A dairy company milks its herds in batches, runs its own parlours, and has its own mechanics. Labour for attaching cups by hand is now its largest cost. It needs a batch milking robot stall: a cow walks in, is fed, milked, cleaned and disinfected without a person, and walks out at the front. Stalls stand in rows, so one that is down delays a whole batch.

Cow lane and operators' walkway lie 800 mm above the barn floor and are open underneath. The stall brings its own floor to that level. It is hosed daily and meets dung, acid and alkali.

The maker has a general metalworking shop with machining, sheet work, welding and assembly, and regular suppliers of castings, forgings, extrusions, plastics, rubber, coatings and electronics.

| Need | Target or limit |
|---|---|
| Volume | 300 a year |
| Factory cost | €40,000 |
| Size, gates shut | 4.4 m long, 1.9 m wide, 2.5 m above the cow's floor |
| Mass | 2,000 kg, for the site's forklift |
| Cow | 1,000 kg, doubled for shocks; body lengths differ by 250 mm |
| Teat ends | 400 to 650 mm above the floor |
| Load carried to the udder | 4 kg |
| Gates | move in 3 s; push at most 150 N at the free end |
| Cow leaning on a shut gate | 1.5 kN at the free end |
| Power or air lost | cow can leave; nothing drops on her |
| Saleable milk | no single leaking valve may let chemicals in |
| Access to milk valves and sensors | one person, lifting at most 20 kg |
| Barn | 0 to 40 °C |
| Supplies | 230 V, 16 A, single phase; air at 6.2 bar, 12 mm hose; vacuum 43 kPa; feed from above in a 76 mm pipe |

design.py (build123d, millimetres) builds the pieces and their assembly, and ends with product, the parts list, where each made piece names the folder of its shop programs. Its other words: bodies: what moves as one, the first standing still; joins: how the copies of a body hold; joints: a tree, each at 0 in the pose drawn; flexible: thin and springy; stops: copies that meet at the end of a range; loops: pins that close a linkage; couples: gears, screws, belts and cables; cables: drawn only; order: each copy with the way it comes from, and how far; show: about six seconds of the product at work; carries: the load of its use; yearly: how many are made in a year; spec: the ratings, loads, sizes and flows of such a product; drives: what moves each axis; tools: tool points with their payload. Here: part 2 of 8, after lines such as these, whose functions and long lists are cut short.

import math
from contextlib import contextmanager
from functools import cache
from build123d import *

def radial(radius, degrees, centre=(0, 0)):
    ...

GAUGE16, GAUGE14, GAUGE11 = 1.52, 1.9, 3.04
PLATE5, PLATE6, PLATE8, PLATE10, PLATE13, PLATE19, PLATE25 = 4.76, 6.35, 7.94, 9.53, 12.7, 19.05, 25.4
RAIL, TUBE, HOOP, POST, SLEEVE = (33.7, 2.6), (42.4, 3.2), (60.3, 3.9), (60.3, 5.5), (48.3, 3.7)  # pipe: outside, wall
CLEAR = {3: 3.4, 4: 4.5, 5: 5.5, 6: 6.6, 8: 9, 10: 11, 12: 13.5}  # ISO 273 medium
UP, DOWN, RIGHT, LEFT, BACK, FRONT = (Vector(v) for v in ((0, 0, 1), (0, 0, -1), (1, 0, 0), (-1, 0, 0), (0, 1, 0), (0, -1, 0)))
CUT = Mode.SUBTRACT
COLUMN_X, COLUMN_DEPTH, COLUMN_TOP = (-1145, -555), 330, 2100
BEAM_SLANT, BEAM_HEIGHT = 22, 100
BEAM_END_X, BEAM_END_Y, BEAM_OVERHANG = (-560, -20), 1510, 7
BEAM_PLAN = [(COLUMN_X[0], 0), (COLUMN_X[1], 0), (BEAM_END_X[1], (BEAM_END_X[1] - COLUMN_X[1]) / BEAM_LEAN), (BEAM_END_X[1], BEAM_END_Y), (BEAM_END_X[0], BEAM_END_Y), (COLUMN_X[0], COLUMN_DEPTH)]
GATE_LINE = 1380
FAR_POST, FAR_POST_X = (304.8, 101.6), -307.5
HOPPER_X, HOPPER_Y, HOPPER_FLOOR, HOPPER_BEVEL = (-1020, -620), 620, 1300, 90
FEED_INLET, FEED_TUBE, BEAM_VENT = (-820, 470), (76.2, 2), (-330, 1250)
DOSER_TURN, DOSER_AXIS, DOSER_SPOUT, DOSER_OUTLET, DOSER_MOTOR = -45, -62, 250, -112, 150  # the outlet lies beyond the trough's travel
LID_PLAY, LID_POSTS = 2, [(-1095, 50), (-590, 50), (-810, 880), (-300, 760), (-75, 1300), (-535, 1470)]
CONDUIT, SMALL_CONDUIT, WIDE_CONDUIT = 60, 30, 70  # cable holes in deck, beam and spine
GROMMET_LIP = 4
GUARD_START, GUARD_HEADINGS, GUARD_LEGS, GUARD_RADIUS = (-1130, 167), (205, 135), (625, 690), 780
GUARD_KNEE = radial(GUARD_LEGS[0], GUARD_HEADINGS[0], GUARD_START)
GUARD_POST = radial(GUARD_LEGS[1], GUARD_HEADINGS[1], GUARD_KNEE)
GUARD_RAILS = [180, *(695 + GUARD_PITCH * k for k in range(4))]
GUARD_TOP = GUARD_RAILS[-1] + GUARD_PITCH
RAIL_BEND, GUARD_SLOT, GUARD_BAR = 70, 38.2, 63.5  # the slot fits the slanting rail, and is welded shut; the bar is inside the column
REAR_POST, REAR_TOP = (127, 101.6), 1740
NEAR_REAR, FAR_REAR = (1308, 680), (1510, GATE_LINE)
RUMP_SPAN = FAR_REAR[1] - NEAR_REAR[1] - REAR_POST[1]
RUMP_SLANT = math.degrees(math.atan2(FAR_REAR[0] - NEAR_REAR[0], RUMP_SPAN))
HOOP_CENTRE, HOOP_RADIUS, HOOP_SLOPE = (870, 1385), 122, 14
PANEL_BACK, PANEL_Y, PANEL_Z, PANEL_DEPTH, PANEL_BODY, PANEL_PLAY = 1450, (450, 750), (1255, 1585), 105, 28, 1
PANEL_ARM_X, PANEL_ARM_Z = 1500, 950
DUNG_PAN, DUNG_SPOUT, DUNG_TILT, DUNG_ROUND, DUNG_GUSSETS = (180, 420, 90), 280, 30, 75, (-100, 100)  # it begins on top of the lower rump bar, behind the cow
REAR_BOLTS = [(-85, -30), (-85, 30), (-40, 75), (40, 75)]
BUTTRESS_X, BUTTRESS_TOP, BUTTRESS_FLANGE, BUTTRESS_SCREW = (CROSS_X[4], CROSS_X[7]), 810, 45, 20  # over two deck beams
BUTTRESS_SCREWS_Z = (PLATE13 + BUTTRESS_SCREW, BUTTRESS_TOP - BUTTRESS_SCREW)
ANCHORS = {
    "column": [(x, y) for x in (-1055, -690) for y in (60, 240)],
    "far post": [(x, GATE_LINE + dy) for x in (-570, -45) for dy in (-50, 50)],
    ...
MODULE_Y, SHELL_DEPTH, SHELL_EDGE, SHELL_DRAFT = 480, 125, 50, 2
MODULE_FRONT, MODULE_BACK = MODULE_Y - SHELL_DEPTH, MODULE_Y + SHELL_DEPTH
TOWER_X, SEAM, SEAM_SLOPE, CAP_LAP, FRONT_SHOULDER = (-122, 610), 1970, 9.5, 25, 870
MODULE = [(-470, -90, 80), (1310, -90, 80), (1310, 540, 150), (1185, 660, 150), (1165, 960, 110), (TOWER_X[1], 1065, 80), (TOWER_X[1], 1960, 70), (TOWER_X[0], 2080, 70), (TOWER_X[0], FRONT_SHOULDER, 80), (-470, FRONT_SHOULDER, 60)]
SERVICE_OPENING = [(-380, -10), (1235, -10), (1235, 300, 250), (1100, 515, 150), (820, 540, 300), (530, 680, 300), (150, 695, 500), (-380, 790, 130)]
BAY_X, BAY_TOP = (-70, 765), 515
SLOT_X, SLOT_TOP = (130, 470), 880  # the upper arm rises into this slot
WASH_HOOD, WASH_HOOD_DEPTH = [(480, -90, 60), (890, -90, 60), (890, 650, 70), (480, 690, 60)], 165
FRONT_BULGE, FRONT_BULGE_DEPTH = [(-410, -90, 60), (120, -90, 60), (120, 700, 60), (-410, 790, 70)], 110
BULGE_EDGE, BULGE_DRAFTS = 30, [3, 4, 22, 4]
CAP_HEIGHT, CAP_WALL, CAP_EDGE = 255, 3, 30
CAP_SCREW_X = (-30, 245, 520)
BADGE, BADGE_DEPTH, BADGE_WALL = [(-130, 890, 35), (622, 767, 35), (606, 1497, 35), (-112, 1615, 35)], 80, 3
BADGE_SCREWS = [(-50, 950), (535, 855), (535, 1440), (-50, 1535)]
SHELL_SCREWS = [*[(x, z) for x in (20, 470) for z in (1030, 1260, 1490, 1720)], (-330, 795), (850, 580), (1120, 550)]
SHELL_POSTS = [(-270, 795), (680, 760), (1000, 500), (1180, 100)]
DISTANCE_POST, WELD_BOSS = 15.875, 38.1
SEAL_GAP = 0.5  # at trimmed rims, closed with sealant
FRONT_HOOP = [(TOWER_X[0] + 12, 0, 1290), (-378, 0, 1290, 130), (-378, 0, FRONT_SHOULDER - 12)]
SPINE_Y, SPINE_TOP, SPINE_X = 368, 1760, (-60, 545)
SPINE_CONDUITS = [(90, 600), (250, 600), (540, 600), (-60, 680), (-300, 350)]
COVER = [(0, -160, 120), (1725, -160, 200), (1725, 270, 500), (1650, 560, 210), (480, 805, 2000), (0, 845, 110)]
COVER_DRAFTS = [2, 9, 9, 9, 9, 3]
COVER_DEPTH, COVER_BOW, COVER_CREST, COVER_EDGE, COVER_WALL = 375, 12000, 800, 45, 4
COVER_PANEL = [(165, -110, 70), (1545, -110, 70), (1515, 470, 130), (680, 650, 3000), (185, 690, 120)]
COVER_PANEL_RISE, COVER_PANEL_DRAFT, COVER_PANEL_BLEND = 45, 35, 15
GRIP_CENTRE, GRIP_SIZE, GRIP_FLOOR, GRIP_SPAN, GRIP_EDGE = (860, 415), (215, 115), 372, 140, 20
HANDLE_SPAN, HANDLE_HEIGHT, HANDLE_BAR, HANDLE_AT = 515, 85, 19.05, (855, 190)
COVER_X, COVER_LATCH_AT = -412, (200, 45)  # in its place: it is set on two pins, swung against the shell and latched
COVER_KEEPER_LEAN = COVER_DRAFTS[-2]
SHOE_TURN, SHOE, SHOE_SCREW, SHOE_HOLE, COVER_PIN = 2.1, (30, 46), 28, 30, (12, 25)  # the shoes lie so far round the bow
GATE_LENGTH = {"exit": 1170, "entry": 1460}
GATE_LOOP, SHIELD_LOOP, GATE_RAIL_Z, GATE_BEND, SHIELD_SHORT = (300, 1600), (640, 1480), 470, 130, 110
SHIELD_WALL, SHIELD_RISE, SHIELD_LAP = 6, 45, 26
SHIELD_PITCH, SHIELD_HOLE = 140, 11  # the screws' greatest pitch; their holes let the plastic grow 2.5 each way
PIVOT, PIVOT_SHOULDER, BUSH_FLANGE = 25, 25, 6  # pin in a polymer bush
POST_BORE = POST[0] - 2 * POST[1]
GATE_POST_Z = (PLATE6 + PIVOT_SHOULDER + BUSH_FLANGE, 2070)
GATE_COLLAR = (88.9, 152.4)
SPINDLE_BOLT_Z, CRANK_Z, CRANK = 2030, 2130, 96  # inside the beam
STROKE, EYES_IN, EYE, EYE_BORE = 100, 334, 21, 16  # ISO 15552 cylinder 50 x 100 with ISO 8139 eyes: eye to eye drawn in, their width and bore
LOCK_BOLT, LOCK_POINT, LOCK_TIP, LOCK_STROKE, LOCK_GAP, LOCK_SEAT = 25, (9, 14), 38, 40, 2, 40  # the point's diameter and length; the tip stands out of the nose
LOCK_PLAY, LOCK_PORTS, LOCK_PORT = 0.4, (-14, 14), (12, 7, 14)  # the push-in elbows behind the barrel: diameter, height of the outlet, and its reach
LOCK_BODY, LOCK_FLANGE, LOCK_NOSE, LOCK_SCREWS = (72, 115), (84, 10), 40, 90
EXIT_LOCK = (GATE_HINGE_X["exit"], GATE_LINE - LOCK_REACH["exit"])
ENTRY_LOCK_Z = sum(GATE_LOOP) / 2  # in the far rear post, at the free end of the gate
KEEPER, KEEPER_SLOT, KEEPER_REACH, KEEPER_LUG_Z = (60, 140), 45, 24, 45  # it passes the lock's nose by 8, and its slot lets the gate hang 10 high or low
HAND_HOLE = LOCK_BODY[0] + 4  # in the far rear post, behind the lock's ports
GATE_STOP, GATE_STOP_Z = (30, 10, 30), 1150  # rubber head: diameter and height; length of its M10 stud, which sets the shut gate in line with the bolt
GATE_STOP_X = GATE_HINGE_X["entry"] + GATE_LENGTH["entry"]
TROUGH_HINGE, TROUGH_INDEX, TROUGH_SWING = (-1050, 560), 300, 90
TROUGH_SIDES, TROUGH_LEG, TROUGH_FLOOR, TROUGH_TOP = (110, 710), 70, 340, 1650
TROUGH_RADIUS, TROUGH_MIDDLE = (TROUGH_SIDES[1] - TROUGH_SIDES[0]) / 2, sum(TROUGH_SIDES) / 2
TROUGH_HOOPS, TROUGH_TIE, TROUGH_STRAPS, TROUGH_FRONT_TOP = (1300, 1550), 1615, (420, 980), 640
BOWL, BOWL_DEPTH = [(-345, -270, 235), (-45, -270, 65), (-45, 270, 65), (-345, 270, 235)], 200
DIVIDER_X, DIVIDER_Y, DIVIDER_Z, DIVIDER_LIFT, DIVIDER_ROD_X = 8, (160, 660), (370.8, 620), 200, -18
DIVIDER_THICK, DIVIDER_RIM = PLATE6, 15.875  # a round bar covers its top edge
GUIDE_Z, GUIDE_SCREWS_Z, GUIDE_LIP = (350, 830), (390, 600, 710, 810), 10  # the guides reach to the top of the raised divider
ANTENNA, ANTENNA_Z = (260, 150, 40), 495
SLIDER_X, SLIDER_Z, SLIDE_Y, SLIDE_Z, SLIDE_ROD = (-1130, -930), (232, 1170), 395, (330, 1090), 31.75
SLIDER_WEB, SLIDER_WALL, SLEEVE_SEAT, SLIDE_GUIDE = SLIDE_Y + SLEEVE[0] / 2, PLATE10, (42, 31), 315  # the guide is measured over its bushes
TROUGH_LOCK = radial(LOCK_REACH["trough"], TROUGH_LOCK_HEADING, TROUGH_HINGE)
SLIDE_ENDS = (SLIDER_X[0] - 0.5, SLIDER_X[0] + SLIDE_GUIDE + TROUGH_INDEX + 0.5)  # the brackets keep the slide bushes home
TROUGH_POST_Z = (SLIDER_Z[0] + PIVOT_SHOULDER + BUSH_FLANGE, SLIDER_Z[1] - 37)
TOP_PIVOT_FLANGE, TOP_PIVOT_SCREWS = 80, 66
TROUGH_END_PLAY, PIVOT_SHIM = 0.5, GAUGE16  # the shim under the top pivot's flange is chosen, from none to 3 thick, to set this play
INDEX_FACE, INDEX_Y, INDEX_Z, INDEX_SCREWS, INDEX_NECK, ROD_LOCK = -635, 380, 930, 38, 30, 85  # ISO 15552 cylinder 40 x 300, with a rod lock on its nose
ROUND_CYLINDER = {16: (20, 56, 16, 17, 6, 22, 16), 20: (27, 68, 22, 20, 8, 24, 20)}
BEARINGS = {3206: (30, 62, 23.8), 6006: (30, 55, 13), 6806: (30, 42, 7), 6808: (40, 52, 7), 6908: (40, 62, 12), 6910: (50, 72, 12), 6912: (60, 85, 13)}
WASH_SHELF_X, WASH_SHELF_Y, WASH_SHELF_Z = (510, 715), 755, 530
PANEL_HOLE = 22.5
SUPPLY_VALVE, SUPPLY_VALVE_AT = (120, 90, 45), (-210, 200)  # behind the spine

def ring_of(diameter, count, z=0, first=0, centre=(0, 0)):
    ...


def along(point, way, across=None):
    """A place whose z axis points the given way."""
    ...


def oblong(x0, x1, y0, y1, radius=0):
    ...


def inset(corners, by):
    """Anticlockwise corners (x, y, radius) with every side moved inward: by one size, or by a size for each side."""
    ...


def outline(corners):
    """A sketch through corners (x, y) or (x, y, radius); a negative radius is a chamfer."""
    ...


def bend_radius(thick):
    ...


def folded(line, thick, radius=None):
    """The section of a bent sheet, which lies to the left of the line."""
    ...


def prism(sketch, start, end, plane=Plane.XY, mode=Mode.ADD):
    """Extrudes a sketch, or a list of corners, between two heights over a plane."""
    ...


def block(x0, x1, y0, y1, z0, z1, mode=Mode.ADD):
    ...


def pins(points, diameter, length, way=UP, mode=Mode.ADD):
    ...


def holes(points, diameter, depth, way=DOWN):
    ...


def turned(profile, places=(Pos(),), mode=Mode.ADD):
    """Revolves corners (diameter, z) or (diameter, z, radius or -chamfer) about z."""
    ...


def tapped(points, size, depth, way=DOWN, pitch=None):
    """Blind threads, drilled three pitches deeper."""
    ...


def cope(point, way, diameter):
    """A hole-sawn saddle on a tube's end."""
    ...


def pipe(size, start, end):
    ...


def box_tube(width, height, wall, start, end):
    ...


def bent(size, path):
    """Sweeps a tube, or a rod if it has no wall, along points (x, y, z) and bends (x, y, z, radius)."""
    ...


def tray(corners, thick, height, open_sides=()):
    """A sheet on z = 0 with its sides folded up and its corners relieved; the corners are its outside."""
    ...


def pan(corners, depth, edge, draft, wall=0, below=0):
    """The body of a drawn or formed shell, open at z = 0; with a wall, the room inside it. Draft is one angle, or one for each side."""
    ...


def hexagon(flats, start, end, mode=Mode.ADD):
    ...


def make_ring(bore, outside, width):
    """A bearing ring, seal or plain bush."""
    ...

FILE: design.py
def make_beam_lid():
    """Hangs over the floor's tray with room all round, and is screwed down on its posts."""
    with BuildPart() as lid:
        tray(inset(BEAM_PLAN, -BEAM_OVERHANG - LID_PLAY - GAUGE14), GAUGE14, BEAM_HEIGHT)
        mirror(about=Plane.XY.offset(BEAM_HEIGHT / 2), mode=Mode.REPLACE)
        holes([(*FEED_INLET, BEAM_HEIGHT)], FEED_TUBE[0] + 2 * LID_PLAY, GAUGE14)
        holes([(*BEAM_VENT, BEAM_HEIGHT)], CONDUIT, GAUGE14)
        holes([(*p, BEAM_HEIGHT) for p in LID_POSTS], 6 + 2 * LID_PLAY, GAUGE14)
    return lid.part


def make_lid_post():
    length = BEAM_HEIGHT - GAUGE14 - GAUGE11
    with BuildPart() as post:
        pins([(0, 0, 0)], DISTANCE_POST, length)
        tapped([(0, 0, length)], 6, 14)
    return post.part


def make_feed_collar():
    bore = FEED_TUBE[0] - 1
    with BuildPart() as collar:
        turned([(bore, 0), (112, 0), (112, 5, 2), (bore + 12, 25, 2), (bore, 25)])
    return collar.part


def make_beam_vent():
    with BuildPart() as vent:
        turned([(0, -GAUGE14 - 3), (CONDUIT + 4, -GAUGE14 - 3, -1.5), (CONDUIT + 4, -GAUGE14), (CONDUIT, -GAUGE14), (CONDUIT, 0), (84, 0), (84, 14, 8), (0, 14)])
    return vent.part


def make_far_post():
    with BuildPart() as post:
        box_tube(*FAR_POST, 3, PLATE6, COLUMN_TOP)
    return post.part


def make_far_foot():
    with BuildPart() as foot:
        prism(oblong(-595, -20, GATE_LINE - 68, GATE_LINE + 68, 10), 0, PLATE6)
        holes(ANCHORS["far post"], CLEAR[10], PLATE6, UP)
    return foot.part


def hopper_plan():
    (x0, x1), y, bevel = HOPPER_X, HOPPER_Y, HOPPER_BEVEL
    return [(x1, COLUMN_DEPTH), (x1, y - bevel), (x1 - bevel, y), (x0 + bevel, y), (x0, y - bevel), (x0, COLUMN_DEPTH)]


def make_hopper():
    with BuildPart() as hopper:
        prism(folded(hopper_plan(), GAUGE14), HOPPER_FLOOR, COLUMN_TOP)
    return hopper.part


def make_hopper_floor():
    with BuildPart() as floor:
        prism(hopper_plan(), -PLATE5, 0)
        holes([FEED_INLET], 80, PLATE5)
        holes(ring_of(120, 4, 0, 45 + DOSER_TURN, FEED_INLET), 5, PLATE5)
    return floor.part


def make_feed_inlet():
    with BuildPart() as inlet:
        pipe(FEED_TUBE, -40, BEAM_HEIGHT + 35)
    return inlet.part


def make_feed_doser():
    """Auger doser with its motor; hangs under the hopper, and its outlet points down."""
    with BuildPart() as doser:
        turned([(0, -80), (90, -80, 12), (90, -6), (140, -6), (140, 0), (76, 0), (76, -30), (0, -30)])
        bent((56, 0), [(0, 0, DOSER_AXIS), (0, DOSER_SPOUT, DOSER_AXIS, 35), (0, DOSER_SPOUT, DOSER_OUTLET)])
        pins([(0, 0, DOSER_AXIS)], 52, DOSER_MOTOR, RIGHT)
        holes(ring_of(120, 4, 0, 45), CLEAR[5], 6)
    return doser.part


# ==== Front guard


def guard_path(z=0):
    return [(*GUARD_START, z), (*GUARD_KNEE, z, GUARD_RADIUS), (*GUARD_POST, z)]


def guard_post_path():
    return [*guard_path(GUARD_TOP)[:2], (*GUARD_POST, GUARD_TOP, RAIL_BEND), (*GUARD_POST, PLATE6)]


def make_guard_rail():
    with BuildPart() as rail:
        bent(RAIL, guard_path())
        cope((*GUARD_POST, 0), UP, RAIL[0])
    return rail.part


def make_guard_post():
    """The top rail, which bends down to become the post."""
    with BuildPart() as post:
        bent(RAIL, guard_post_path())
    return post.part


def make_guard_bar():
    """Stands on the column's foot, square to the rails, and takes their ends."""
    edge = (GUARD_START[0] - COLUMN_X[0] - GAUGE14) / math.sin(math.radians(GUARD_HEADINGS[0] - 180))
    with BuildPart() as bar:
        block(0, PLATE6, edge - GUARD_BAR, edge, PLATE6, GUARD_TOP + 50)
    return bar.part


def make_guard_sheet():
    line = [radial(35, GUARD_HEADINGS[0], GUARD_START), GUARD_KNEE, radial(-RAIL[0] / 2, GUARD_HEADINGS[1], GUARD_POST)]
    with BuildPart() as sheet:
        prism(folded(line, GAUGE14, GUARD_RADIUS), GUARD_RAILS[0] + RAIL[0] / 2, GUARD_RAILS[1] - RAIL[0] / 2)
    return sheet.part


def make_guard_foot():
    with BuildPart() as foot:
        prism(oblong(-80, 80, -35, 35, 10), 0, PLATE6)
        holes([(x - GUARD_POST[0], 0) for x, _ in ANCHORS["guard"]], CLEAR[10], PLATE6, UP)
        holes([(0, 0)], 8.5, PLATE6, UP)
    return foot.part


# ==== Rear frame


def hoop_path():
    """The rear guard hoop in the plane y = 0; its legs end inside the post."""
    corners = [radial(HOOP_RADIUS * math.sqrt(2), 180 - HOOP_SLOPE + turn, HOOP_CENTRE) for turn in (-45, 45)]
    end_x = NEAR_REAR[0] - REAR_POST[0] / 2 + 12
    ends = [(end_x, 0, z - (end_x - x) * math.tan(math.radians(HOOP_SLOPE))) for x, z in corners]
    return [ends[0], *[(x, 0, z, HOOP_RADIUS) for x, z in corners], ends[1]]


def make_rear_hoop():
    with BuildPart() as hoop:
        bent(TUBE, hoop_path())
    return hoop.part


def make_near_rear_post():
    legs = hoop_path()
    with BuildPart() as post:
        box_tube(*REAR_POST, 3, PLATE10, REAR_TOP)
        holes([(x - NEAR_REAR[0], 0, z) for x, _, z in (legs[0], legs[-1])], 42.5, 40, Vector(*legs[1][:3]) - Vector(legs[0]))
        holes([(REAR_POST[0] / 2, 0, PANEL_ARM_Z)], 25, 3, LEFT)
    return post.part


def make_far_rear_post():
    face = -REAR_POST[0] / 2
    with BuildPart() as post:
        box_tube(*REAR_POST, 3, PLATE10, REAR_TOP)
        holes([(face, 0, ENTRY_LOCK_Z)], HAND_HOLE, REAR_POST[0], RIGHT)
    return post.part


def make_rear_foot():
    with BuildPart() as foot:
        prism(oblong(-104, 72, -60, 95, 8), 0, PLATE10)
        holes(REAR_BOLTS, CLEAR[10], PLATE10, UP)
        holes([(0, 0)], SMALL_CONDUIT + 3 * GROMMET_LIP, PLATE10, UP)
    return foot.part


def make_post_cap():
    with BuildPart() as cap:
        prism(inset(oblong(-REAR_POST[0] / 2, REAR_POST[0] / 2, -REAR_POST[1] / 2, REAR_POST[1] / 2, 6), -3), 0, GAUGE11)
    return cap.part


def make_rump_bar():
    length, way = RUMP_SPAN / math.cos(math.radians(RUMP_SLANT)), Vector(-math.sin(math.radians(RUMP_SLANT)), 0, math.cos(math.radians(RUMP_SLANT)))
    with BuildPart() as bar:
        pipe(TUBE, -20, length + 20)
        split(bisect_by=Plane(origin=(0, 0, 0), z_dir=way))
        split(bisect_by=Plane(origin=(0, 0, length), z_dir=-way))
    return bar.part


def make_dung_pan():
    """Its front edge is welded down on the rump bar, and its cheeks are rounded toward the cow."""
    length, width, height = DUNG_PAN
    plan, bend = [(0, -width / 2), (length, -DUNG_SPOUT / 2), (length, DUNG_SPOUT / 2), (0, width / 2)], GAUGE14 + bend_radius(GAUGE14)
    roots = [Vector(*c[:2]) for c in inset(plan, [bend, 0, bend, 0])]
    corner = outline(oblong(-5, DUNG_ROUND, height - DUNG_ROUND, height + 5)) - outline(oblong(0, length, -height, height, DUNG_ROUND))
    with BuildPart() as dung_pan:
        tray(plan, GAUGE14, height, open_sides=(1, 3))
        for front, rear in (roots[:2], roots[:1:-1]):
            prism(corner, -2 * bend, 2 * bend, Plane(origin=front, x_dir=rear - front, z_dir=(rear - front).cross(UP)), CUT)
    return dung_pan.part


def make_pan_gusset():
    """Drawn about the rump bar."""
    top, reach = TUBE[0] / 2, DUNG_PAN[0] - 30
    with BuildPart() as gusset:
        prism([(13, -top - 2), (reach, top - 10, 4), (reach, top), (13, top)], -PLATE5 / 2, PLATE5 / 2)
        holes([(0, 0, PLATE5 / 2)], TUBE[0] + 0.1, PLATE5)
    return gusset.part


def panel_arm_path():
    return [(NEAR_REAR[0] + REAR_POST[0] / 2, 0, PANEL_ARM_Z), (PANEL_ARM_X, 0, PANEL_ARM_Z, 64), (PANEL_ARM_X, 0, PANEL_Z[0])]


def make_panel_arm():
    with BuildPart() as arm:
        bent(TUBE, panel_arm_path())
    return arm.part


def panel_screws(depth=0):
    return [(sum(PANEL_Y) / 2, z, depth) for z in (PANEL_Z[0] + 50, PANEL_Z[1] - 50)]


def make_panel_housing():
    with BuildPart() as housing:
        tray(oblong(*PANEL_Y, *PANEL_Z), GAUGE14, PANEL_DEPTH)
        holes(panel_screws(), CLEAR[5] + PANEL_PLAY, GAUGE14, UP)
        holes([(NEAR_REAR[1], PANEL_Z[0], PANEL_ARM_X - PANEL_BACK)], 30, GAUGE14, BACK)
    return housing.part


def make_touch_panel():
    with BuildPart() as panel:
        prism(oblong(*PANEL_Y, *PANEL_Z, 6), PANEL_DEPTH, PANEL_DEPTH + 8)
        prism(inset(oblong(*PANEL_Y, *PANEL_Z, 10), GAUGE14 + PANEL_PLAY), PANEL_DEPTH - PANEL_BODY, PANEL_DEPTH)
        prism(inset(oblong(*PANEL_Y, *PANEL_Z, 28), 25), PANEL_DEPTH + 7, PANEL_DEPTH + 8, mode=CUT)
        holes(panel_screws(PANEL_DEPTH - PANEL_BODY), 5, 15, UP)
    return panel.part


# ==== Side module


def seam_at(x):
    return SEAM - (x - TOWER_X[0]) * math.tan(math.radians(SEAM_SLOPE))


def module_body(wall=0, below=0):
    return pan(MODULE, SHELL_DEPTH, SHELL_EDGE, SHELL_DRAFT, wall, below)


def wash_hood_body(wall=0, below=0):
    return pan(WASH_HOOD, WASH_HOOD_DEPTH, BULGE_EDGE, BULGE_DRAFTS, wall, below)


def front_bulge_body(wall=0, below=0):
    return pan(FRONT_BULGE, FRONT_BULGE_DEPTH, BULGE_EDGE, BULGE_DRAFTS, wall, below)


def drawn_shell(body):
    """A hydroformed shell, trimmed at the deck."""
    add(body())
    add(body(GAUGE11, 5), mode=CUT)
    split(bisect_by=Plane.XZ.offset(-SEAL_GAP), keep=Keep.BOTTOM)


def trim_rim():
    """At the other shell, under the cap, and round the ends of the front hoop."""
    split(bisect_by=Plane.XY.offset(SEAL_GAP / 2))
    holes([(FRONT_HOOP[0][0], FRONT_HOOP[0][2], 0)], HOOP[0] + 0.2, 20, LEFT)
    holes([(FRONT_HOOP[-1][0], FRONT_HOOP[-1][2], 0)], HOOP[0] + 0.2, 20, BACK)
    prism([(x, seam_at(x) + z) for x, z in ((-300, CAP_LAP), (800, CAP_LAP), (800, 400), (-300, 400))], -10, 200, mode=CUT)
    holes([(x, seam_at(x) + CAP_LAP / 2, SHELL_DEPTH) for x in CAP_SCREW_X], 5, GAUGE11)


def bay():
    return oblong(*BAY_X, -50, BAY_TOP, 15)


def make_operator_shell():
    with BuildPart() as shell:
        drawn_shell(module_body)
        trim_rim()
        prism(SERVICE_OPENING, 60, 200, mode=CUT)
        holes([(*p, SHELL_DEPTH) for p in SHELL_SCREWS + BADGE_SCREWS], CLEAR[6], GAUGE11)
    return shell.part


def make_cow_shell():
    with BuildPart() as shell:
        drawn_shell(module_body)
        trim_rim()
        prism(bay(), 60, 200, mode=CUT)
        prism(oblong(*SLOT_X, 400, SLOT_TOP, 25), 60, 200, mode=CUT)
        prism(oblong(WASH_SHELF_X[0] - 10, WASH_SHELF_X[1] + 10, 400, WASH_SHELF_Z + 90, 15), 60, 200, mode=CUT)
        holes([(*p, SHELL_DEPTH) for p in SHELL_POSTS + plate_screws() + buttress_screws()], CLEAR[6], GAUGE11)
        mirror(about=Plane.XY, mode=Mode.REPLACE)
    return shell.part


def make_wash_hood():
    """Bulge on the cow's side over the parked cups."""
    with BuildPart() as hood:
        drawn_shell(wash_hood_body)
        prism(bay(), -10, 200, mode=CUT)
        mirror(about=Plane.XY, mode=Mode.REPLACE)
    return hood.part


def make_front_bulge():
    with BuildPart() as bulge:
        drawn_shell(front_bulge_body)
        prism(bay(), -10, 200, mode=CUT)
        holes([(*buttress_screws()[0], FRONT_BULGE_DEPTH)], 20, GAUGE11)
        mirror(about=Plane.XY, mode=Mode.REPLACE)
    return bulge.part


def make_front_hoop():
    with BuildPart() as hoop:
        bent(HOOP, FRONT_HOOP)
    return hoop.part


def cap_body(wall=0, below=0):
    """Drawn square to its sloping rim; its lower end stands plumb on the tower."""
    slope = math.radians(SEAM_SLOPE)
    length, half = (TOWER_X[1] - TOWER_X[0]) / math.cos(slope), SHELL_DEPTH + 0.5
    rim = inset(oblong(-6, length + 1, -half, half, SHELL_EDGE - 2), -CAP_WALL)
    return pan(rim, CAP_HEIGHT, CAP_EDGE, [1, SEAM_SLOPE + 1, 1, 1], wall, below)


def cap_screws(side, out=0):
    slope = math.radians(SEAM_SLOPE)
    return [((x - TOWER_X[0]) / math.cos(slope) - CAP_LAP / 2 * math.sin(slope), side * (SHELL_DEPTH + CAP_WALL + 0.4 + out), CAP_LAP / 2 * math.cos(slope)) for x in CAP_SCREW_X]


def make_tower_cap():
    with BuildPart() as cap:
        add(cap_body())
        add(cap_body(CAP_WALL, 5), mode=CUT)
        holes(cap_screws(1, 2), CLEAR[5], 10, FRONT)
        holes(cap_screws(-1, 2), CLEAR[5], 10, BACK)
    return cap.part


def badge_body(wall=0, below=0):
    return pan(BADGE, BADGE_DEPTH, 18, 5, wall, below)


def make_badge_panel():
    with BuildPart() as panel:
        add(badge_body())
        add(badge_body(BADGE_WALL, 5), mode=CUT)
        split(bisect_by=Plane.XY.offset(SEAL_GAP))
        holes([(*p, BADGE_DEPTH) for p in BADGE_SCREWS], CLEAR[6], BADGE_WALL)
    return panel.part


def make_spine():
    """Back wall of the parking bay and mast of the tower, with a foot folded toward the operator."""
    foot_x, toe = (-370, 1225), 70
    web = [(foot_x[0], -5), (foot_x[1], -5), (foot_x[1], 580, 20), (1120, 680, 20), (1120, 840, 20), (SPINE_X[1], 900, 20), (SPINE_X[1], SPINE_TOP, 20), (SPINE_X[0], SPINE_TOP, 20), (SPINE_X[0], 820, 20), (foot_x[0], 820, 20)]
    with BuildPart() as spine:
        prism(folded([(-toe, 0), (PLATE5, 0), (PLATE5, SPINE_TOP)], PLATE5), *foot_x, Plane.YZ)
        prism(web, -10, toe, Plane.XZ, Mode.INTERSECT)
        holes([(x, y - SPINE_Y) for x, y in ANCHORS["spine"]], CLEAR[10], PLATE5, UP)
        holes([(x, 0, z) for x, z in plate_screws() + SHELL_POSTS + supply_valve_screws(SUPPLY_VALVE_AT)], CLEAR[6], PLATE5, BACK)
        holes([(x, 0, z) for x, z in SPINE_CONDUITS], WIDE_CONDUIT, PLATE5, BACK)
    return spine.part


def buttress_screws():
    return [(x + hand * 0.6 * BUTTRESS_FLANGE, z) for x, hand in zip(BUTTRESS_X, (1, -1)) for z in BUTTRESS_SCREWS_Z]


def make_buttress():
    """Crosses the module from the spine to the cow's shell, which bears on its flange. The rear one is the same, upside down."""
    face, half = MODULE_BACK - GAUGE11, (BUTTRESS_TOP - PLATE13) / 2
    with BuildPart() as buttress:
        prism(folded([(BUTTRESS_FLANGE, face), (-PLATE5 / 2, face), (-PLATE5 / 2, SPINE_Y + PLATE5)], PLATE5), -half, half)
        holes([(0.6 * BUTTRESS_FLANGE, face, z - PLATE13 - half) for z in BUTTRESS_SCREWS_Z], 6, PLATE5, FRONT)
    return buttress.part


def make_buttress_foot():
    with BuildPart() as foot:
        prism(oblong(-55, 55, SPINE_Y + PLATE5, MODULE_BACK - GAUGE11 - 1, 6), 0, PLATE13)
        holes([(x - BUTTRESS_X[0], y) for x, y in ANCHORS["buttress"][:2]], CLEAR[10], PLATE13, UP)
    return foot.part


def make_tower_ledge():
    """The tower's floor is set down on it, and then screwed to the spine."""
    with BuildPart() as ledge:
        block(SPINE_X[0] + 10, SPINE_X[1] - 10, 0, PLATE13, -PLATE13, 0)
    return ledge.part


def make_boss(diameter, length):
    """Welded on, and tapped M6 right through."""
    with BuildPart() as boss:
        pins([(0, 0, 0)], diameter, length)
        holes([(0, 0, 0)], 6, length, UP)
    return boss.part


def make_distance_post(length):
    with BuildPart() as post:
        pins([(0, 0, 0)], DISTANCE_POST, length)
        tapped([(0, 0, 0)], 6, 14, UP)
        tapped([(0, 0, length)], 6, 14)
    return post.part


# ==== Service cover


@cache
def cover_body(wall=0):
    """A bowed front with a raised panel and a finger pocket; with a wall, the room inside."""
    bow = lambda rise: Solid.make_cylinder(COVER_BOW + rise - wall, 1400, Plane((COVER_CREST, -400, COVER_DEPTH - COVER_BOW), x_dir=RIGHT, z_dir=BACK))
    crown = lambda solid, radius: solid.fillet(radius, solid.faces().sort_by(Axis.Z)[-1].edges())
    body = crown((pan(COVER, COVER_DEPTH + 20, 0, COVER_DRAFTS, wall, 5 * wall) & bow(0)).solid(), COVER_EDGE - wall)
    panel = pan(COVER_PANEL, 100, 0, COVER_PANEL_DRAFT, wall).moved(Pos(0, 0, COVER_DEPTH - 42))
    panel = crown((panel & bow(COVER_PANEL_RISE)).solid(), 22 - wall)
    (x, y), (width, height) = GRIP_CENTRE, GRIP_SIZE
    pocket = pan(oblong(-width / 2, width / 2, -height / 2, height / 2, 22), 60, 10, 6, -wall).moved(Pos(x, y, GRIP_FLOOR + 60) * Rot(180, 0, 0))
    raised = body.fuse(panel).solid()
    foot = next(wire for face in raised.faces() for wire in face.inner_wires()).edges()
    body = raised.fillet(COVER_PANEL_BLEND + wall, foot).cut(pocket).solid()
    rim = [e for e in body.edges() if abs(e.center().X - x) < width and abs(e.center().Y - y) < height and min(v.Z for v in e.vertices()) > GRIP_FLOOR + 30]
    return body.fillet(GRIP_EDGE - wall, rim)


def on_roof(side, x, depth):
    """On a sloping top face of the cover, with x along it."""
    a, b = Vector(*COVER[side + 1][:2]), Vector(*COVER[side][:2])
    way, draft = (b - a).normalized(), math.radians(COVER_DRAFTS[side])
    out = UP.cross(way)
    point = a + way * ((x - a.X) / way.X) + (UP - out * math.tan(draft)) * depth
    return along(point, out * math.cos(draft) + UP * math.sin(draft), way)


def handle_place():
    return on_roof(3, *HANDLE_AT)


def cover_latch_place():
    """Its x points to the rim."""
    return on_roof(4, *COVER_LATCH_AT) * Rot(0, 0, 90)


def shoe_places():
    """On the inside of the raised panel, at its foot."""
    return [Pos(COVER_CREST, 0, COVER_DEPTH - COVER_BOW) * Rot(0, side * SHOE_TURN, 0) * Pos(0, 0, COVER_BOW + COVER_PANEL_RISE - COVER_WALL) for side in (-1, 1)]


def cover_pins():
    """Under the shoes, with the cover in its place."""
    return [(COVER_X + p.X, MODULE_FRONT - p.Z) for p in ((shoe * Pos(0, 0, -SHOE_HOLE)).position for shoe in shoe_places())]


def make_service_cover():
    handle = handle_place()
    with BuildPart() as cover:
        add(cover_body())
        add(cover_body(COVER_WALL), mode=CUT)
        split(bisect_by=Plane.XZ, keep=Keep.BOTTOM)
        holes([(handle * Pos(x, 0, 1)).position for x in (-HANDLE_SPAN / 2, HANDLE_SPAN / 2)], CLEAR[8], 6, -Plane(handle).z_dir)
        holes([(GRIP_CENTRE[0] + dx, GRIP_CENTRE[1], GRIP_FLOOR + 1) for dx in (-GRIP_SPAN / 2, GRIP_SPAN / 2)], CLEAR[6], 6)
        holes([(cover_latch_place() * Pos(0, 0, 1)).position], PANEL_HOLE, 6, -Plane(cover_latch_place()).z_dir)
        for shoe in shoe_places():
            holes([(shoe * Pos(0, SHOE_SCREW, COVER_WALL + 1)).position], CLEAR[6], 6, -Plane(shoe).z_dir)
    return cover.part


def handle_path(span, height, radius):
    return [(-span / 2, 0, 0), (-span / 2, 0, height, radius), (span / 2, 0, height, radius), (span / 2, 0, 0)]


def make_cover_handle():
    path = handle_path(HANDLE_SPAN, HANDLE_HEIGHT, 45)
    with BuildPart() as handle:
        bent((HANDLE_BAR, 0), path)
        tapped([path[0], path[-1]], 8, 16, UP)
    return handle.part


def make_cover_grip():
    path = handle_path(GRIP_SPAN, 40, 15)
    with BuildPart() as grip:
        bent((12.7, 0), path)
        tapped([path[0], path[-1]], 6, 12, UP)
    return grip.part


def make_cover_shoe():
    width, leg = SHOE
    with BuildPart() as shoe:
        prism(folded([(leg, 0), (1, 0), (1, -leg)], GAUGE11), -width / 2, width / 2, Plane.YZ)
        holes([(0, SHOE_SCREW, 0)], 6, GAUGE11)
        holes([(0, 1, -SHOE_HOLE)], COVER_PIN[0] + 2, GAUGE11, BACK)
    return shoe.part


def make_cover_pin():
    diameter, height = COVER_PIN
    with BuildPart() as pin:
        turned([(0, -8), (8, -8, -0.8), (8, 0), (diameter, 0), (diameter, height - 10), (8, height), (0, height)])
        hexagon(4, height - 5, height, CUT)
    return pin.part


def make_cover_keeper():
    """The latch's tongue turns under it. It leans with the cover's roof, and its foot is bevelled to lie flat on the shell."""
    toe = PLATE5 * math.tan(math.radians(COVER_KEEPER_LEAN))
    with BuildPart() as keeper:
        prism([(-22, -25, 8), (toe, -25), (toe, 25), (-22, 25, 8)], 0, PLATE5)
        prism([(0, 0), (toe, 0), (toe, PLATE5)], -25, 25, Plane.XZ, CUT)
    return keeper.part


# ==== Air cylinders


def make_swing_barrel():
    """From its rear eye, along +x."""
    with BuildPart() as barrel:
        prism([(-21, -21, 19), (27, -24), (27, 24), (-21, 21, 19)], -EYE / 2, EYE / 2)
        for start, end, half, radius in ((27, 60, 32.5, 6), (60, 100 + STROKE, 30, 12), (100 + STROKE, 133 + STROKE, 32.5, 6)):
            prism(oblong(-half, half, -half, half, radius), start, end, Plane.YZ)
        pins([(133 + STROKE, 0, 0)], 40, 27, RIGHT)
        holes([(67, 0, 0)], 50, 26 + STROKE, RIGHT)
        holes([(93 + STROKE, 0, 0)], 20.1, 70, RIGHT)
        holes([(0, 0, EYE)], EYE_BORE + 0.1, 2 * EYE)
    return barrel.part


def make_swing_rod():
    """From its eye, along -x."""
    with BuildPart() as rod:
        pins([(0, 0, -EYE / 2)], 42, EYE)
        turned([(0, 12), (18, 12), (18, 24), (22, 30), (22, 54), (27, 56), (27, 64), (20, 64), (20, EYES_IN - 93), (49.9, EYES_IN - 93), (49.9, EYES_IN - 67), (0, EYES_IN - 67)], [along((0, 0, 0), LEFT)])
        holes([(0, 0, EYE)], EYE_BORE + 0.1, 2 * EYE)
    return rod.part


def index_screws(z=0):
    return ring_of(INDEX_SCREWS * math.sqrt(2), 4, z, 45)


def make_index_barrel():
    """The rod lock holds the trough at the length that the controller reads off the position sensor."""
    nose, end = -ROD_LOCK, -ROD_LOCK - 105 - TROUGH_INDEX
    with BuildPart() as barrel:
        for start, stop, half, radius in ((end, end + 33, 27, 4), (end + 33, nose - 33, 25, 9), (nose - 33, nose, 27, 4), (nose, 0, 28, 6)):
            prism(oblong(-half, half, -half, half, radius), start, stop)
        block(-7, 7, 25, 37, end + 36, nose - 36)
        pins([(0, 0, 0)], 35, 20)
        holes([(0, 0, nose - 40)], 40, 25 + TROUGH_INDEX)
        holes([(0, 0, 20)], 16.1, ROD_LOCK + 60)
        holes(index_screws(), 6, 16)
    return barrel.part


def make_index_rod():
    piston = -ROD_LOCK - 40 - TROUGH_INDEX
    with BuildPart() as rod:
        turned([(0, piston - 25), (39.9, piston - 25), (39.9, piston), (16, piston), (16, INDEX_NECK), (12, INDEX_NECK), (12, INDEX_NECK + 24, -1), (0, INDEX_NECK + 24)])
    return rod.part


def make_round_barrel(bore, stroke):
    outside, body, thread, nose, rod, _, _ = ROUND_CYLINDER[bore]
    end = -body - stroke
    with BuildPart() as barrel:
        turned([(0, end), (outside, end, -1), (outside, end + 14), (bore + 1.4, end + 14), (bore + 1.4, -14), (outside, -14), (outside, 0), (thread, 0), (thread, nose, -1), (rod + 0.1, nose), (rod + 0.1, -20), (bore, -20), (bore, -36 - stroke), (0, -36 - stroke)])
    return barrel.part


def make_round_rod(bore, stroke):
    *_, rod, neck, thread = ROUND_CYLINDER[bore]
    with BuildPart() as piston_rod:
        turned([(0, -36 - stroke), (bore - 0.1, -36 - stroke), (bore - 0.1, -20 - stroke), (rod, -20 - stroke), (rod, neck + thread, -0.6), (0, neck + thread)])
    return piston_rod.part


def make_cylinder_boss(height):
    with BuildPart() as boss:
        pins([(0, 0, 0)], 25.4, height)
        tapped([(0, 0, height)], 12, 21)
    return boss.part


def make_boss_pad():
    """Spreads a cylinder's thrust, which runs along x, into thin sheet."""
    with BuildPart() as pad:
        prism(oblong(-70, 70, -44, 16, 8), 0, PLATE6)
    return pad.part


# ==== Locks


def lock_screws(centre=(0, 0), z=0):
    return ring_of(LOCK_SCREWS, 4, z, 45, centre)


def make_lock_barrel():
    """Its flange lies under z = 0, and its nose above."""
    (outside, length), (flange, thick) = LOCK_BODY, LOCK_FLANGE
    with BuildPart() as barrel:
        prism(oblong(-flange / 2, flange / 2, -flange / 2, flange / 2, 8), -thick, 0)
        turned([(0, -length), (outside, -length, -2), (outside, 0), (LOCK_NOSE, 0), (LOCK_NOSE, PLATE13, -0.5), (0, PLATE13)])
        holes([(0, 0, PLATE13)], LOCK_BOLT + 0.1, PLATE13 + 55 + LOCK_STROKE)
        holes(lock_screws(), CLEAR[8], thick)
        pins([(x, 0, -length) for x in LOCK_PORTS], LOCK_PORT[0], 2 * LOCK_PORT[1], DOWN)
        pins([(x, 0, -length - LOCK_PORT[1]) for x in LOCK_PORTS], LOCK_PORT[0] - 2, LOCK_PORT[2], BACK)
    return barrel.part


def make_lock_bolt():
    with BuildPart() as bolt:
        turned([(0, -55), (LOCK_BOLT, -55), (LOCK_BOLT, PLATE13 + LOCK_TIP - LOCK_POINT[1]), (LOCK_POINT[0], PLATE13 + LOCK_TIP), (0, PLATE13 + LOCK_TIP)])
    return bolt.part


def make_lock_seat():
    bore = LOCK_BOLT + LOCK_PLAY
    with BuildPart() as seat:
        turned([(bore, 0, -2), (LOCK_SEAT - 0.1, 0, -1), (LOCK_SEAT - 0.1, PLATE13, -0.5), (bore, PLATE13)])
    return seat.part


def lock_plate(plan, centre, thick=PLATE13, bore=LOCK_NOSE + 0.3):
    prism(plan, -thick, 0)
    holes([centre], bore, thick)
    holes(lock_screws(centre), 8, thick)


def make_gate_lock_plate():
    (x, y), face, half = EXIT_LOCK, GATE_LINE - FAR_POST[1] / 2, FAR_POST[0] / 2 - 6
    with BuildPart() as plate:
        lock_plate([(x - 48, y - 48, 12), (x + 60, y - 48, 30), (FAR_POST_X + half, face - 25, 12), (FAR_POST_X + half, face), (FAR_POST_X - half, face), (FAR_POST_X - half, face - 25, 12), (x - 48, y + 48, 12)], EXIT_LOCK)
    return plate.part


def make_lock_pad():
    """On the far rear post; the lock's barrel goes through it into the post."""
    with BuildPart() as pad:
        lock_plate(oblong(-44, 44, -60, 60, 8), (0, 0), PLATE8, LOCK_BODY[0] + 0.5)
    return pad.part


def make_gate_keeper():
    (width, height), half = KEEPER, (LOCK_BOLT + LOCK_PLAY) / 2
    with BuildPart() as keeper:
        prism(oblong(-width / 2, width / 2, -height / 2, height / 2, 12), 0, PLATE13)
        prism(oblong(-half, half, -KEEPER_SLOT / 2, KEEPER_SLOT / 2, 10), 0, PLATE13, mode=CUT)
    return keeper.part


def make_keeper_lug():
    """Holds the keeper off the gate's tube, to leave room for the bolt's point."""
    with BuildPart() as lug:
        prism(oblong(10, TUBE[0] / 2 + KEEPER_REACH, -TUBE[0] / 2 - 3, TUBE[0] / 2 + 3), -PLATE13 / 2, PLATE13 / 2)
        holes([(0, 0, PLATE13 / 2)], TUBE[0] + 0.1, PLATE13)
    return lug.part


def make_stop_lug():
    """Lapped on the far rear post; drawn about the gate's stop."""
    with BuildPart() as lug:
        prism([(-35, -35, 33), (FAR_REAR[0] - GATE_STOP_X, -35, 8), (FAR_REAR[0] - GATE_STOP_X, 35, 8), (-35, 35, 33)], 0, PLATE13)
        holes([(0, 0)], 10, PLATE13, UP)
    return lug.part

def make_gate_stop():
    head, height, stud = GATE_STOP
    with BuildPart() as stop:
        turned([(0, -stud), (10, -stud, -1), (10, 0), (head, 0), (head, height, 3), (0, height)])
    return stop.part


def make_post_plug():
    wall = 3
    with BuildPart() as plug:
        turned([(0, -wall - 2), (HAND_HOLE + 3, -wall - 2, -1.2), (HAND_HOLE + 3, -wall), (HAND_HOLE, -wall), (HAND_HOLE, 0), (HAND_HOLE + 8, 0), (HAND_HOLE + 8, 2, 1.5), (0, 2)])
    return plug.part


def make_trough_lock_plate():
    (x, y), face = TROUGH_LOCK, SLIDER_WEB + SLIDER_WALL
    with BuildPart() as plate:
        lock_plate([(SLIDER_X[0] + 30, face), (x + 46, face), (x + 46, y + 46, 10), (x - 44, y + 46, 10), (x - 52, y + 10, 20)], TROUGH_LOCK)
    return plate.part


def make_lock_arm(reach):
    """Welded round a post."""
    with BuildPart() as arm:
        prism([(-42, -43, 39), (reach + 30, -30, 26), (reach + 30, 30, 26), (-42, 43, 39)], LOCK_GAP, LOCK_GAP + PLATE13)
        holes([(0, 0, LOCK_GAP)], POST[0] + 0.4, PLATE13, UP)
        holes([(reach, 0, LOCK_GAP)], LOCK_SEAT, PLATE13, UP)
    return arm.part


# ==== Gates


def make_pivot_pin():
    with BuildPart() as pin:
        turned([(0, 0), (50, 0), (50, PIVOT_SHOULDER, -1), (PIVOT - 0.1, PIVOT_SHOULDER), (PIVOT - 0.1, PIVOT_SHOULDER + 25, -1.5), (0, PIVOT_SHOULDER + 25)])
    return pin.part


def make_post_bush():
    """Floats in the tube's bore; its flange is caught between the post and the pin's shoulder."""
    with BuildPart() as bush:
        turned([(PIVOT + 0.1, -BUSH_FLANGE, -1), (60, -BUSH_FLANGE, -0.5), (60, 0), (POST_BORE - 0.3, 0), (POST_BORE - 0.3, 25, -1), (PIVOT + 0.1, 25)])
    return bush.part


def make_gate_post():
    with BuildPart() as post:
        pipe(POST, *GATE_POST_Z)
        holes([(0, -40, SPINDLE_BOLT_Z)], 10.2, 80, BACK)
    return post.part


def loop_path(length, heights):
    return [(0, 0, heights[0]), (length, 0, heights[0], GATE_BEND), (length, 0, heights[1], GATE_BEND), (0, 0, heights[1])]


def make_gate_loop(gate):
    with BuildPart() as loop:
        bent(TUBE, loop_path(GATE_LENGTH[gate], GATE_LOOP))
        for z in GATE_LOOP:
            cope((0, 0, z), UP, POST[0])
    return loop.part


def shield_screws(gate):
    """Along the loop's straight runs, in (x, height)."""
    def spaced(start, end):
        gaps = math.ceil((end - start) / SHIELD_PITCH)
        return [start + (end - start) * k / gaps for k in range(gaps + 1)]

    length, (low, high), corner = GATE_LENGTH[gate] - SHIELD_SHORT, SHIELD_LOOP, GATE_BEND + 10
    return [*[(x, z) for x in spaced(80, length - corner) for z in SHIELD_LOOP], *[(length, z) for z in spaced(low + corner, high - corner)]]


def cow_side(gate):
    return FRONT if gate == "entry" else BACK


def make_shield_loop(gate):
    with BuildPart() as loop:
        bent(RAIL, loop_path(GATE_LENGTH[gate] - SHIELD_SHORT, SHIELD_LOOP))
        for z in SHIELD_LOOP:
            cope((0, 0, z), UP, POST[0])
        holes([Vector(x, 0, z) + cow_side(gate) * (RAIL[0] / 2) for x, z in shield_screws(gate)], 6, 6, -cow_side(gate))
    return loop.part


def make_gate_rail(length, size=RAIL, ends=(POST, TUBE)):
    """A straight tube along z, with a saddle at each end."""
    with BuildPart() as rail:
        pipe(size, 0, length)
        for z, other in zip((0, length), ends):
            cope((0, 0, z), RIGHT, other[0])
    return rail.part


def shield_rim(gate):
    length = GATE_LENGTH[gate] - SHIELD_SHORT
    (low, high), lap = SHIELD_LOOP, SHIELD_LAP
    return [(50, low - lap, 15), (length + lap, low - lap, GATE_BEND + lap), (length + lap, high + lap, GATE_BEND + lap), (50, high + lap, 15)]


def shield_swell(gate, wall=0, below=0):
    return pan(inset(oblong(50, GATE_LENGTH[gate] - SHIELD_SHORT, *SHIELD_LOOP, 200), 45), SHIELD_RISE, 40, 62, wall, below)


def make_shield(gate):
    """The swell faces the cow: +z on the entry gate, -z on the exit gate."""
    with BuildPart() as shield:
        prism(shield_rim(gate), 0, SHIELD_WALL)
        add(shield_swell(gate))
        add(shield_swell(gate, SHIELD_WALL, 2), mode=CUT)
        holes(shield_screws(gate), SHIELD_HOLE, SHIELD_WALL, UP)
        if gate == "exit":
            mirror(about=Plane.XY, mode=Mode.REPLACE)
    return shield.part


def make_spindle_housing():
    with BuildPart() as housing:
        turned([(60, 0), (76, 0), (76, 20, -1), (60, 20, -1)])
    return housing.part


def make_spindle_bush():
    with BuildPart() as bush:
        turned([(POST_BORE, -20), (60.1, -20, -1), (60.1, 0), (72, 0), (72, 4, -0.5), (POST_BORE, 4, -1)])
    return bush.part


def make_gate_spindle():
    length = CRANK_Z - SPINDLE_BOLT_Z + 30
    with BuildPart() as spindle:
        turned([(36, -length), (POST_BORE - 0.35, -length, -2), (POST_BORE - 0.35, 0), (44, 0), (44, PLATE10 - 3, -1), (36, PLATE10 - 3)])
        holes([(0, -40, SPINDLE_BOLT_Z - CRANK_Z)], 10.2, 80, BACK)
    return spindle.part


def make_gate_collar():
    """A block under the beam, so that a cow can't lift the gate off its pin; the far post keeps it from turning."""
    with BuildPart() as collar:
        block(-GATE_COLLAR[0] / 2, GATE_COLLAR[0] / 2, -GATE_COLLAR[1] / 2, GATE_COLLAR[1] / 2, 0, COLUMN_TOP - GATE_POST_Z[1] - 0.5)
        holes([(0, 0)], POST_BORE, COLUMN_TOP - GATE_POST_Z[1], UP)
    return collar.part


def make_crank():
    with BuildPart() as crank:
        prism([(-36, -40, 30), (CRANK + 18, -16, 14), (CRANK + 18, 16, 14), (-36, 40, 30)], 0, PLATE10)
        holes([(0, 0)], 44.3, PLATE10, UP)
        holes([(CRANK, 0)], 12, PLATE10, UP)
    return crank.part


# ==== Trough


def make_slide_bracket():
    with BuildPart() as bracket:
        prism([(COLUMN_DEPTH, -35), (SLIDE_Y + 20, -35, 12), (SLIDE_Y + 20, 35, 12), (COLUMN_DEPTH, 35)], 0, PLATE10)
        holes([(SLIDE_Y, 0)], CLEAR[10], PLATE10, UP)
    return bracket.part


def make_index_bracket():
    with BuildPart() as bracket:
        prism([(COLUMN_DEPTH - INDEX_Y, -45), (32, -32, 6), (32, 32, 6), (COLUMN_DEPTH - INDEX_Y, 45)], 0, PLATE10)
        holes([(0, 0)], 35.3, PLATE10, UP)
        holes(index_screws(), CLEAR[6], PLATE10, UP)
    return bracket.part


def make_slide_rod():
    length = SLIDE_ENDS[1] - SLIDE_ENDS[0]
    with BuildPart() as rod:
        pins([(0, 0, 0)], SLIDE_ROD, length)
        tapped([(0, 0, 0)], 10, 20, UP)
        tapped([(0, 0, length)], 10, 20)
    return rod.part


def make_slide_sleeve():
    end = SLIDE_GUIDE - 4
    with BuildPart() as sleeve:
        pipe(SLEEVE, 4, end)
        holes([(0, 0, 4)], *SLEEVE_SEAT, UP)
        holes([(0, 0, end)], *SLEEVE_SEAT)
    return sleeve.part


def make_slide_bush():
    seat = SLEEVE_SEAT[0] + 0.1
    with BuildPart() as bush:
        turned([(32, -4, -1), (46, -4, -0.5), (46, 0), (seat, 0), (seat, 30, -1), (32, 30)])
    return bush.part


def make_trough_slider():
    """A channel that rides on the two rods and holds the trough's pivots."""
    reach, low, high = TROUGH_HINGE[1] + 50, SLIDER_Z[0] - SLIDER_WALL, SLIDER_Z[1] + SLIDER_WALL
    with BuildPart() as slider:
        prism(folded([(reach, high), (SLIDER_WEB, high), (SLIDER_WEB, low), (reach, low)], SLIDER_WALL), *SLIDER_X, Plane.YZ)
        prism([(SLIDER_X[0], 0), (SLIDER_X[1], 0), (SLIDER_X[1], reach, 50), (SLIDER_X[0], reach, 50)], 0, high, mode=Mode.INTERSECT)
        holes([(*TROUGH_HINGE, high)], 50.3, SLIDER_WALL)
        holes(ring_of(TOP_PIVOT_SCREWS, 3, high, 90, TROUGH_HINGE), 6, SLIDER_WALL)
    return slider.part


def make_index_lug():
    x, y = INDEX_FACE + INDEX_NECK + PLATE10, SLIDER_WEB + SLIDER_WALL + PLATE10
    with BuildPart() as lug:
        prism(folded([(x, INDEX_Y - 25), (x, y), (SLIDER_X[1] - 80, y)], PLATE10), -35, 35)
        holes([(x, INDEX_Y, 0)], CLEAR[12], PLATE10, LEFT)
    return lug.part


def make_top_pivot():
    shoulder = SLIDER_Z[1] + SLIDER_WALL + PIVOT_SHIM - TROUGH_POST_Z[1] - BUSH_FLANGE - TROUGH_END_PLAY
    with BuildPart() as pin:
        turned([(0, -shoulder - 25), (PIVOT - 0.1, -shoulder - 25, -1.5), (PIVOT - 0.1, -shoulder), (50, -shoulder, -1), (50, 0), (TOP_PIVOT_FLANGE, 0), (TOP_PIVOT_FLANGE, 8, -1), (0, 8)])
        holes(ring_of(TOP_PIVOT_SCREWS, 3, 0, 90), CLEAR[6], 8, UP)
    return pin.part


def make_pivot_shim():
    """Takes up what the lengths of the bent slider and the sawn post stray."""
    with BuildPart() as shim:
        pins([(0, 0)], TOP_PIVOT_FLANGE, PIVOT_SHIM)
        holes([(0, 0)], 51, PIVOT_SHIM, UP)
        holes(ring_of(TOP_PIVOT_SCREWS, 3, 0, 90), CLEAR[6] + 0.4, PIVOT_SHIM, UP)
    return shim.part


def make_trough_post():
    with BuildPart() as post:
        pipe(POST, *TROUGH_POST_Z)
    return post.part


def make_trough_strap():
    with BuildPart() as strap:
        block(POST[0] / 2, TROUGH_SIDES[0] - TUBE[0] / 2, 0, 100, -PLATE13 / 2, PLATE13 / 2)
    return strap.part


def make_trough_upright():
    with BuildPart() as upright:
        pipe(TUBE, TROUGH_FLOOR + GAUGE11, TROUGH_TOP)
    return upright.part


def make_tube_cap(size):
    with BuildPart() as cap:
        pins([(0, 0, 0)], size[0], GAUGE14)
    return cap.part


def trough_hoop_path():
    x, (near, far) = -TROUGH_LEG - TROUGH_RADIUS, TROUGH_SIDES
    return [(0, near, 0), (x, near, 0, TROUGH_RADIUS), (x, far, 0, TROUGH_RADIUS), (0, far, 0)]


def make_trough_hoop():
    with BuildPart() as hoop:
        bent(RAIL, trough_hoop_path())
        for y in TROUGH_SIDES:
            cope((0, y, 0), UP, TUBE[0])
    return hoop.part


def make_trough_sheet():
    x, (near, far) = -TROUGH_LEG - TROUGH_RADIUS, TROUGH_SIDES
    with BuildPart() as sheet:
        prism(folded([(-TUBE[0] / 2, near), (x, near), (x, far), (-TUBE[0] / 2, far)], GAUGE14, TROUGH_RADIUS), TROUGH_FLOOR + GAUGE11, TROUGH_HOOPS[0] - RAIL[0] / 2)
    return sheet.part


def make_trough_floor():
    x, near, far, radius = -TROUGH_LEG - TROUGH_RADIUS - 8, TROUGH_SIDES[0] - 24, TROUGH_SIDES[1] + 24, TROUGH_RADIUS + 8
    with BuildPart() as floor:
        prism([(x, near, radius), (TUBE[0] / 2, near, 5), (TUBE[0] / 2, far, 5), (x, far, radius)], 0, GAUGE11)
        holes([(DIVIDER_ROD_X, TROUGH_MIDDLE)], 22.3, GAUGE11, UP)
        holes([(0, y) for y in TROUGH_SIDES], 8, GAUGE11, UP)
    return floor.part


def guide_screws():
    return [(y, z) for y in (DIVIDER_Y[0] - 8, DIVIDER_Y[1] + 8) for z in GUIDE_SCREWS_Z]


def antenna_screws():
    return [(TROUGH_MIDDLE + dy, ANTENNA_Z + dz) for dy in (-110, 110) for dz in (-55, 55)]


def make_trough_front():
    """Its ears run up the uprights, and back the divider's guides."""
    (near, far), top, left, right = TROUGH_SIDES, GUIDE_Z[1] + 5, DIVIDER_Y[0] + GUIDE_LIP, DIVIDER_Y[1] - GUIDE_LIP
    with BuildPart() as front:
        prism([(near, TROUGH_FLOOR, 3), (far, TROUGH_FLOOR, 3), (far, top, 3), (right, top, 12), (right, TROUGH_FRONT_TOP, 20), (left, TROUGH_FRONT_TOP, 20), (left, top, 12), (near, top, 3)], 0, GAUGE11)
        holes(guide_screws(), CLEAR[5], GAUGE11, UP)
        holes(antenna_screws(), CLEAR[5], GAUGE11, UP)
    return front.part


def make_antenna():
    width, height, depth = ANTENNA
    with BuildPart() as antenna:
        add(pan(oblong(TROUGH_MIDDLE - width / 2, TROUGH_MIDDLE + width / 2, ANTENNA_Z - height / 2, ANTENNA_Z + height / 2, 18), depth, 6, 3))
        holes(antenna_screws(), CLEAR[5], depth, UP)
        holes([(*p, depth) for p in antenna_screws()], 11, depth - 8)
    return antenna.part


def bowl_body(wall=0, below=0):
    return pan(BOWL, BOWL_DEPTH, 35, 7, wall, below)


def make_bowl():
    with BuildPart() as bowl:
        add(bowl_body())
        add(bowl_body(GAUGE14, 5), mode=CUT)
    return bowl.part


def make_divider():
    with BuildPart() as divider:
        prism(oblong(*DIVIDER_Y, *DIVIDER_Z, 8), 0, DIVIDER_THICK)
    return divider.part


def make_divider_rim():
    half = (DIVIDER_Y[1] - DIVIDER_Y[0]) / 2 - GUIDE_LIP - 4
    with BuildPart() as rim:
        pins([(0, 0, -half)], DIVIDER_RIM, 2 * half)
    return rim.part


def make_divider_lug():
    with BuildPart() as lug:
        prism([(DIVIDER_X - DIVIDER_ROD_X, -25), (DIVIDER_X - DIVIDER_ROD_X, 25), (-14, 14, 10), (-14, -14, 10)], 0, PLATE5)
        holes([(0, 0)], CLEAR[8], PLATE5, UP)
    return lug.part


def divider_guide_section(hand):
    """In plan, with the divider's edge at y = 0 and the guide on the side that the hand gives."""
    near, far, face = DIVIDER_X - 0.5, DIVIDER_X + DIVIDER_THICK + 0.5, TUBE[0] / 2
    return [(x, hand * y) for x, y in ((0, -GUIDE_LIP), (near, -GUIDE_LIP), (near, 0.5), (far, 0.5), (far, -GUIDE_LIP), (face, -GUIDE_LIP), (face, 16), (0, 16))]


def make_divider_guide(hand):
    with BuildPart() as guide:
        prism(divider_guide_section(hand), *GUIDE_Z)
        tapped([(TUBE[0] / 2, hand * 8, z) for z in GUIDE_SCREWS_Z], 5, 14, LEFT)
    return guide.part


# ==== Bearings, belts and pulleys


def ring_split(number):
    bore, outside, _ = BEARINGS[number]
    return round(bore + 0.32 * (outside - bore), 1)


def bearing_seat(number):
    """Bored N7."""
    return BEARINGS[number][1] - 0.02


def bearing_relief(number):
    """Inside a shoulder that touches the outer ring only."""
    bore, outside, _ = BEARINGS[number]
    return round(outside - 0.3 * (outside - bore))


def make_inner_ring(number):
    return make_ring(BEARINGS[number][0], ring_split(number), BEARINGS[number][2])
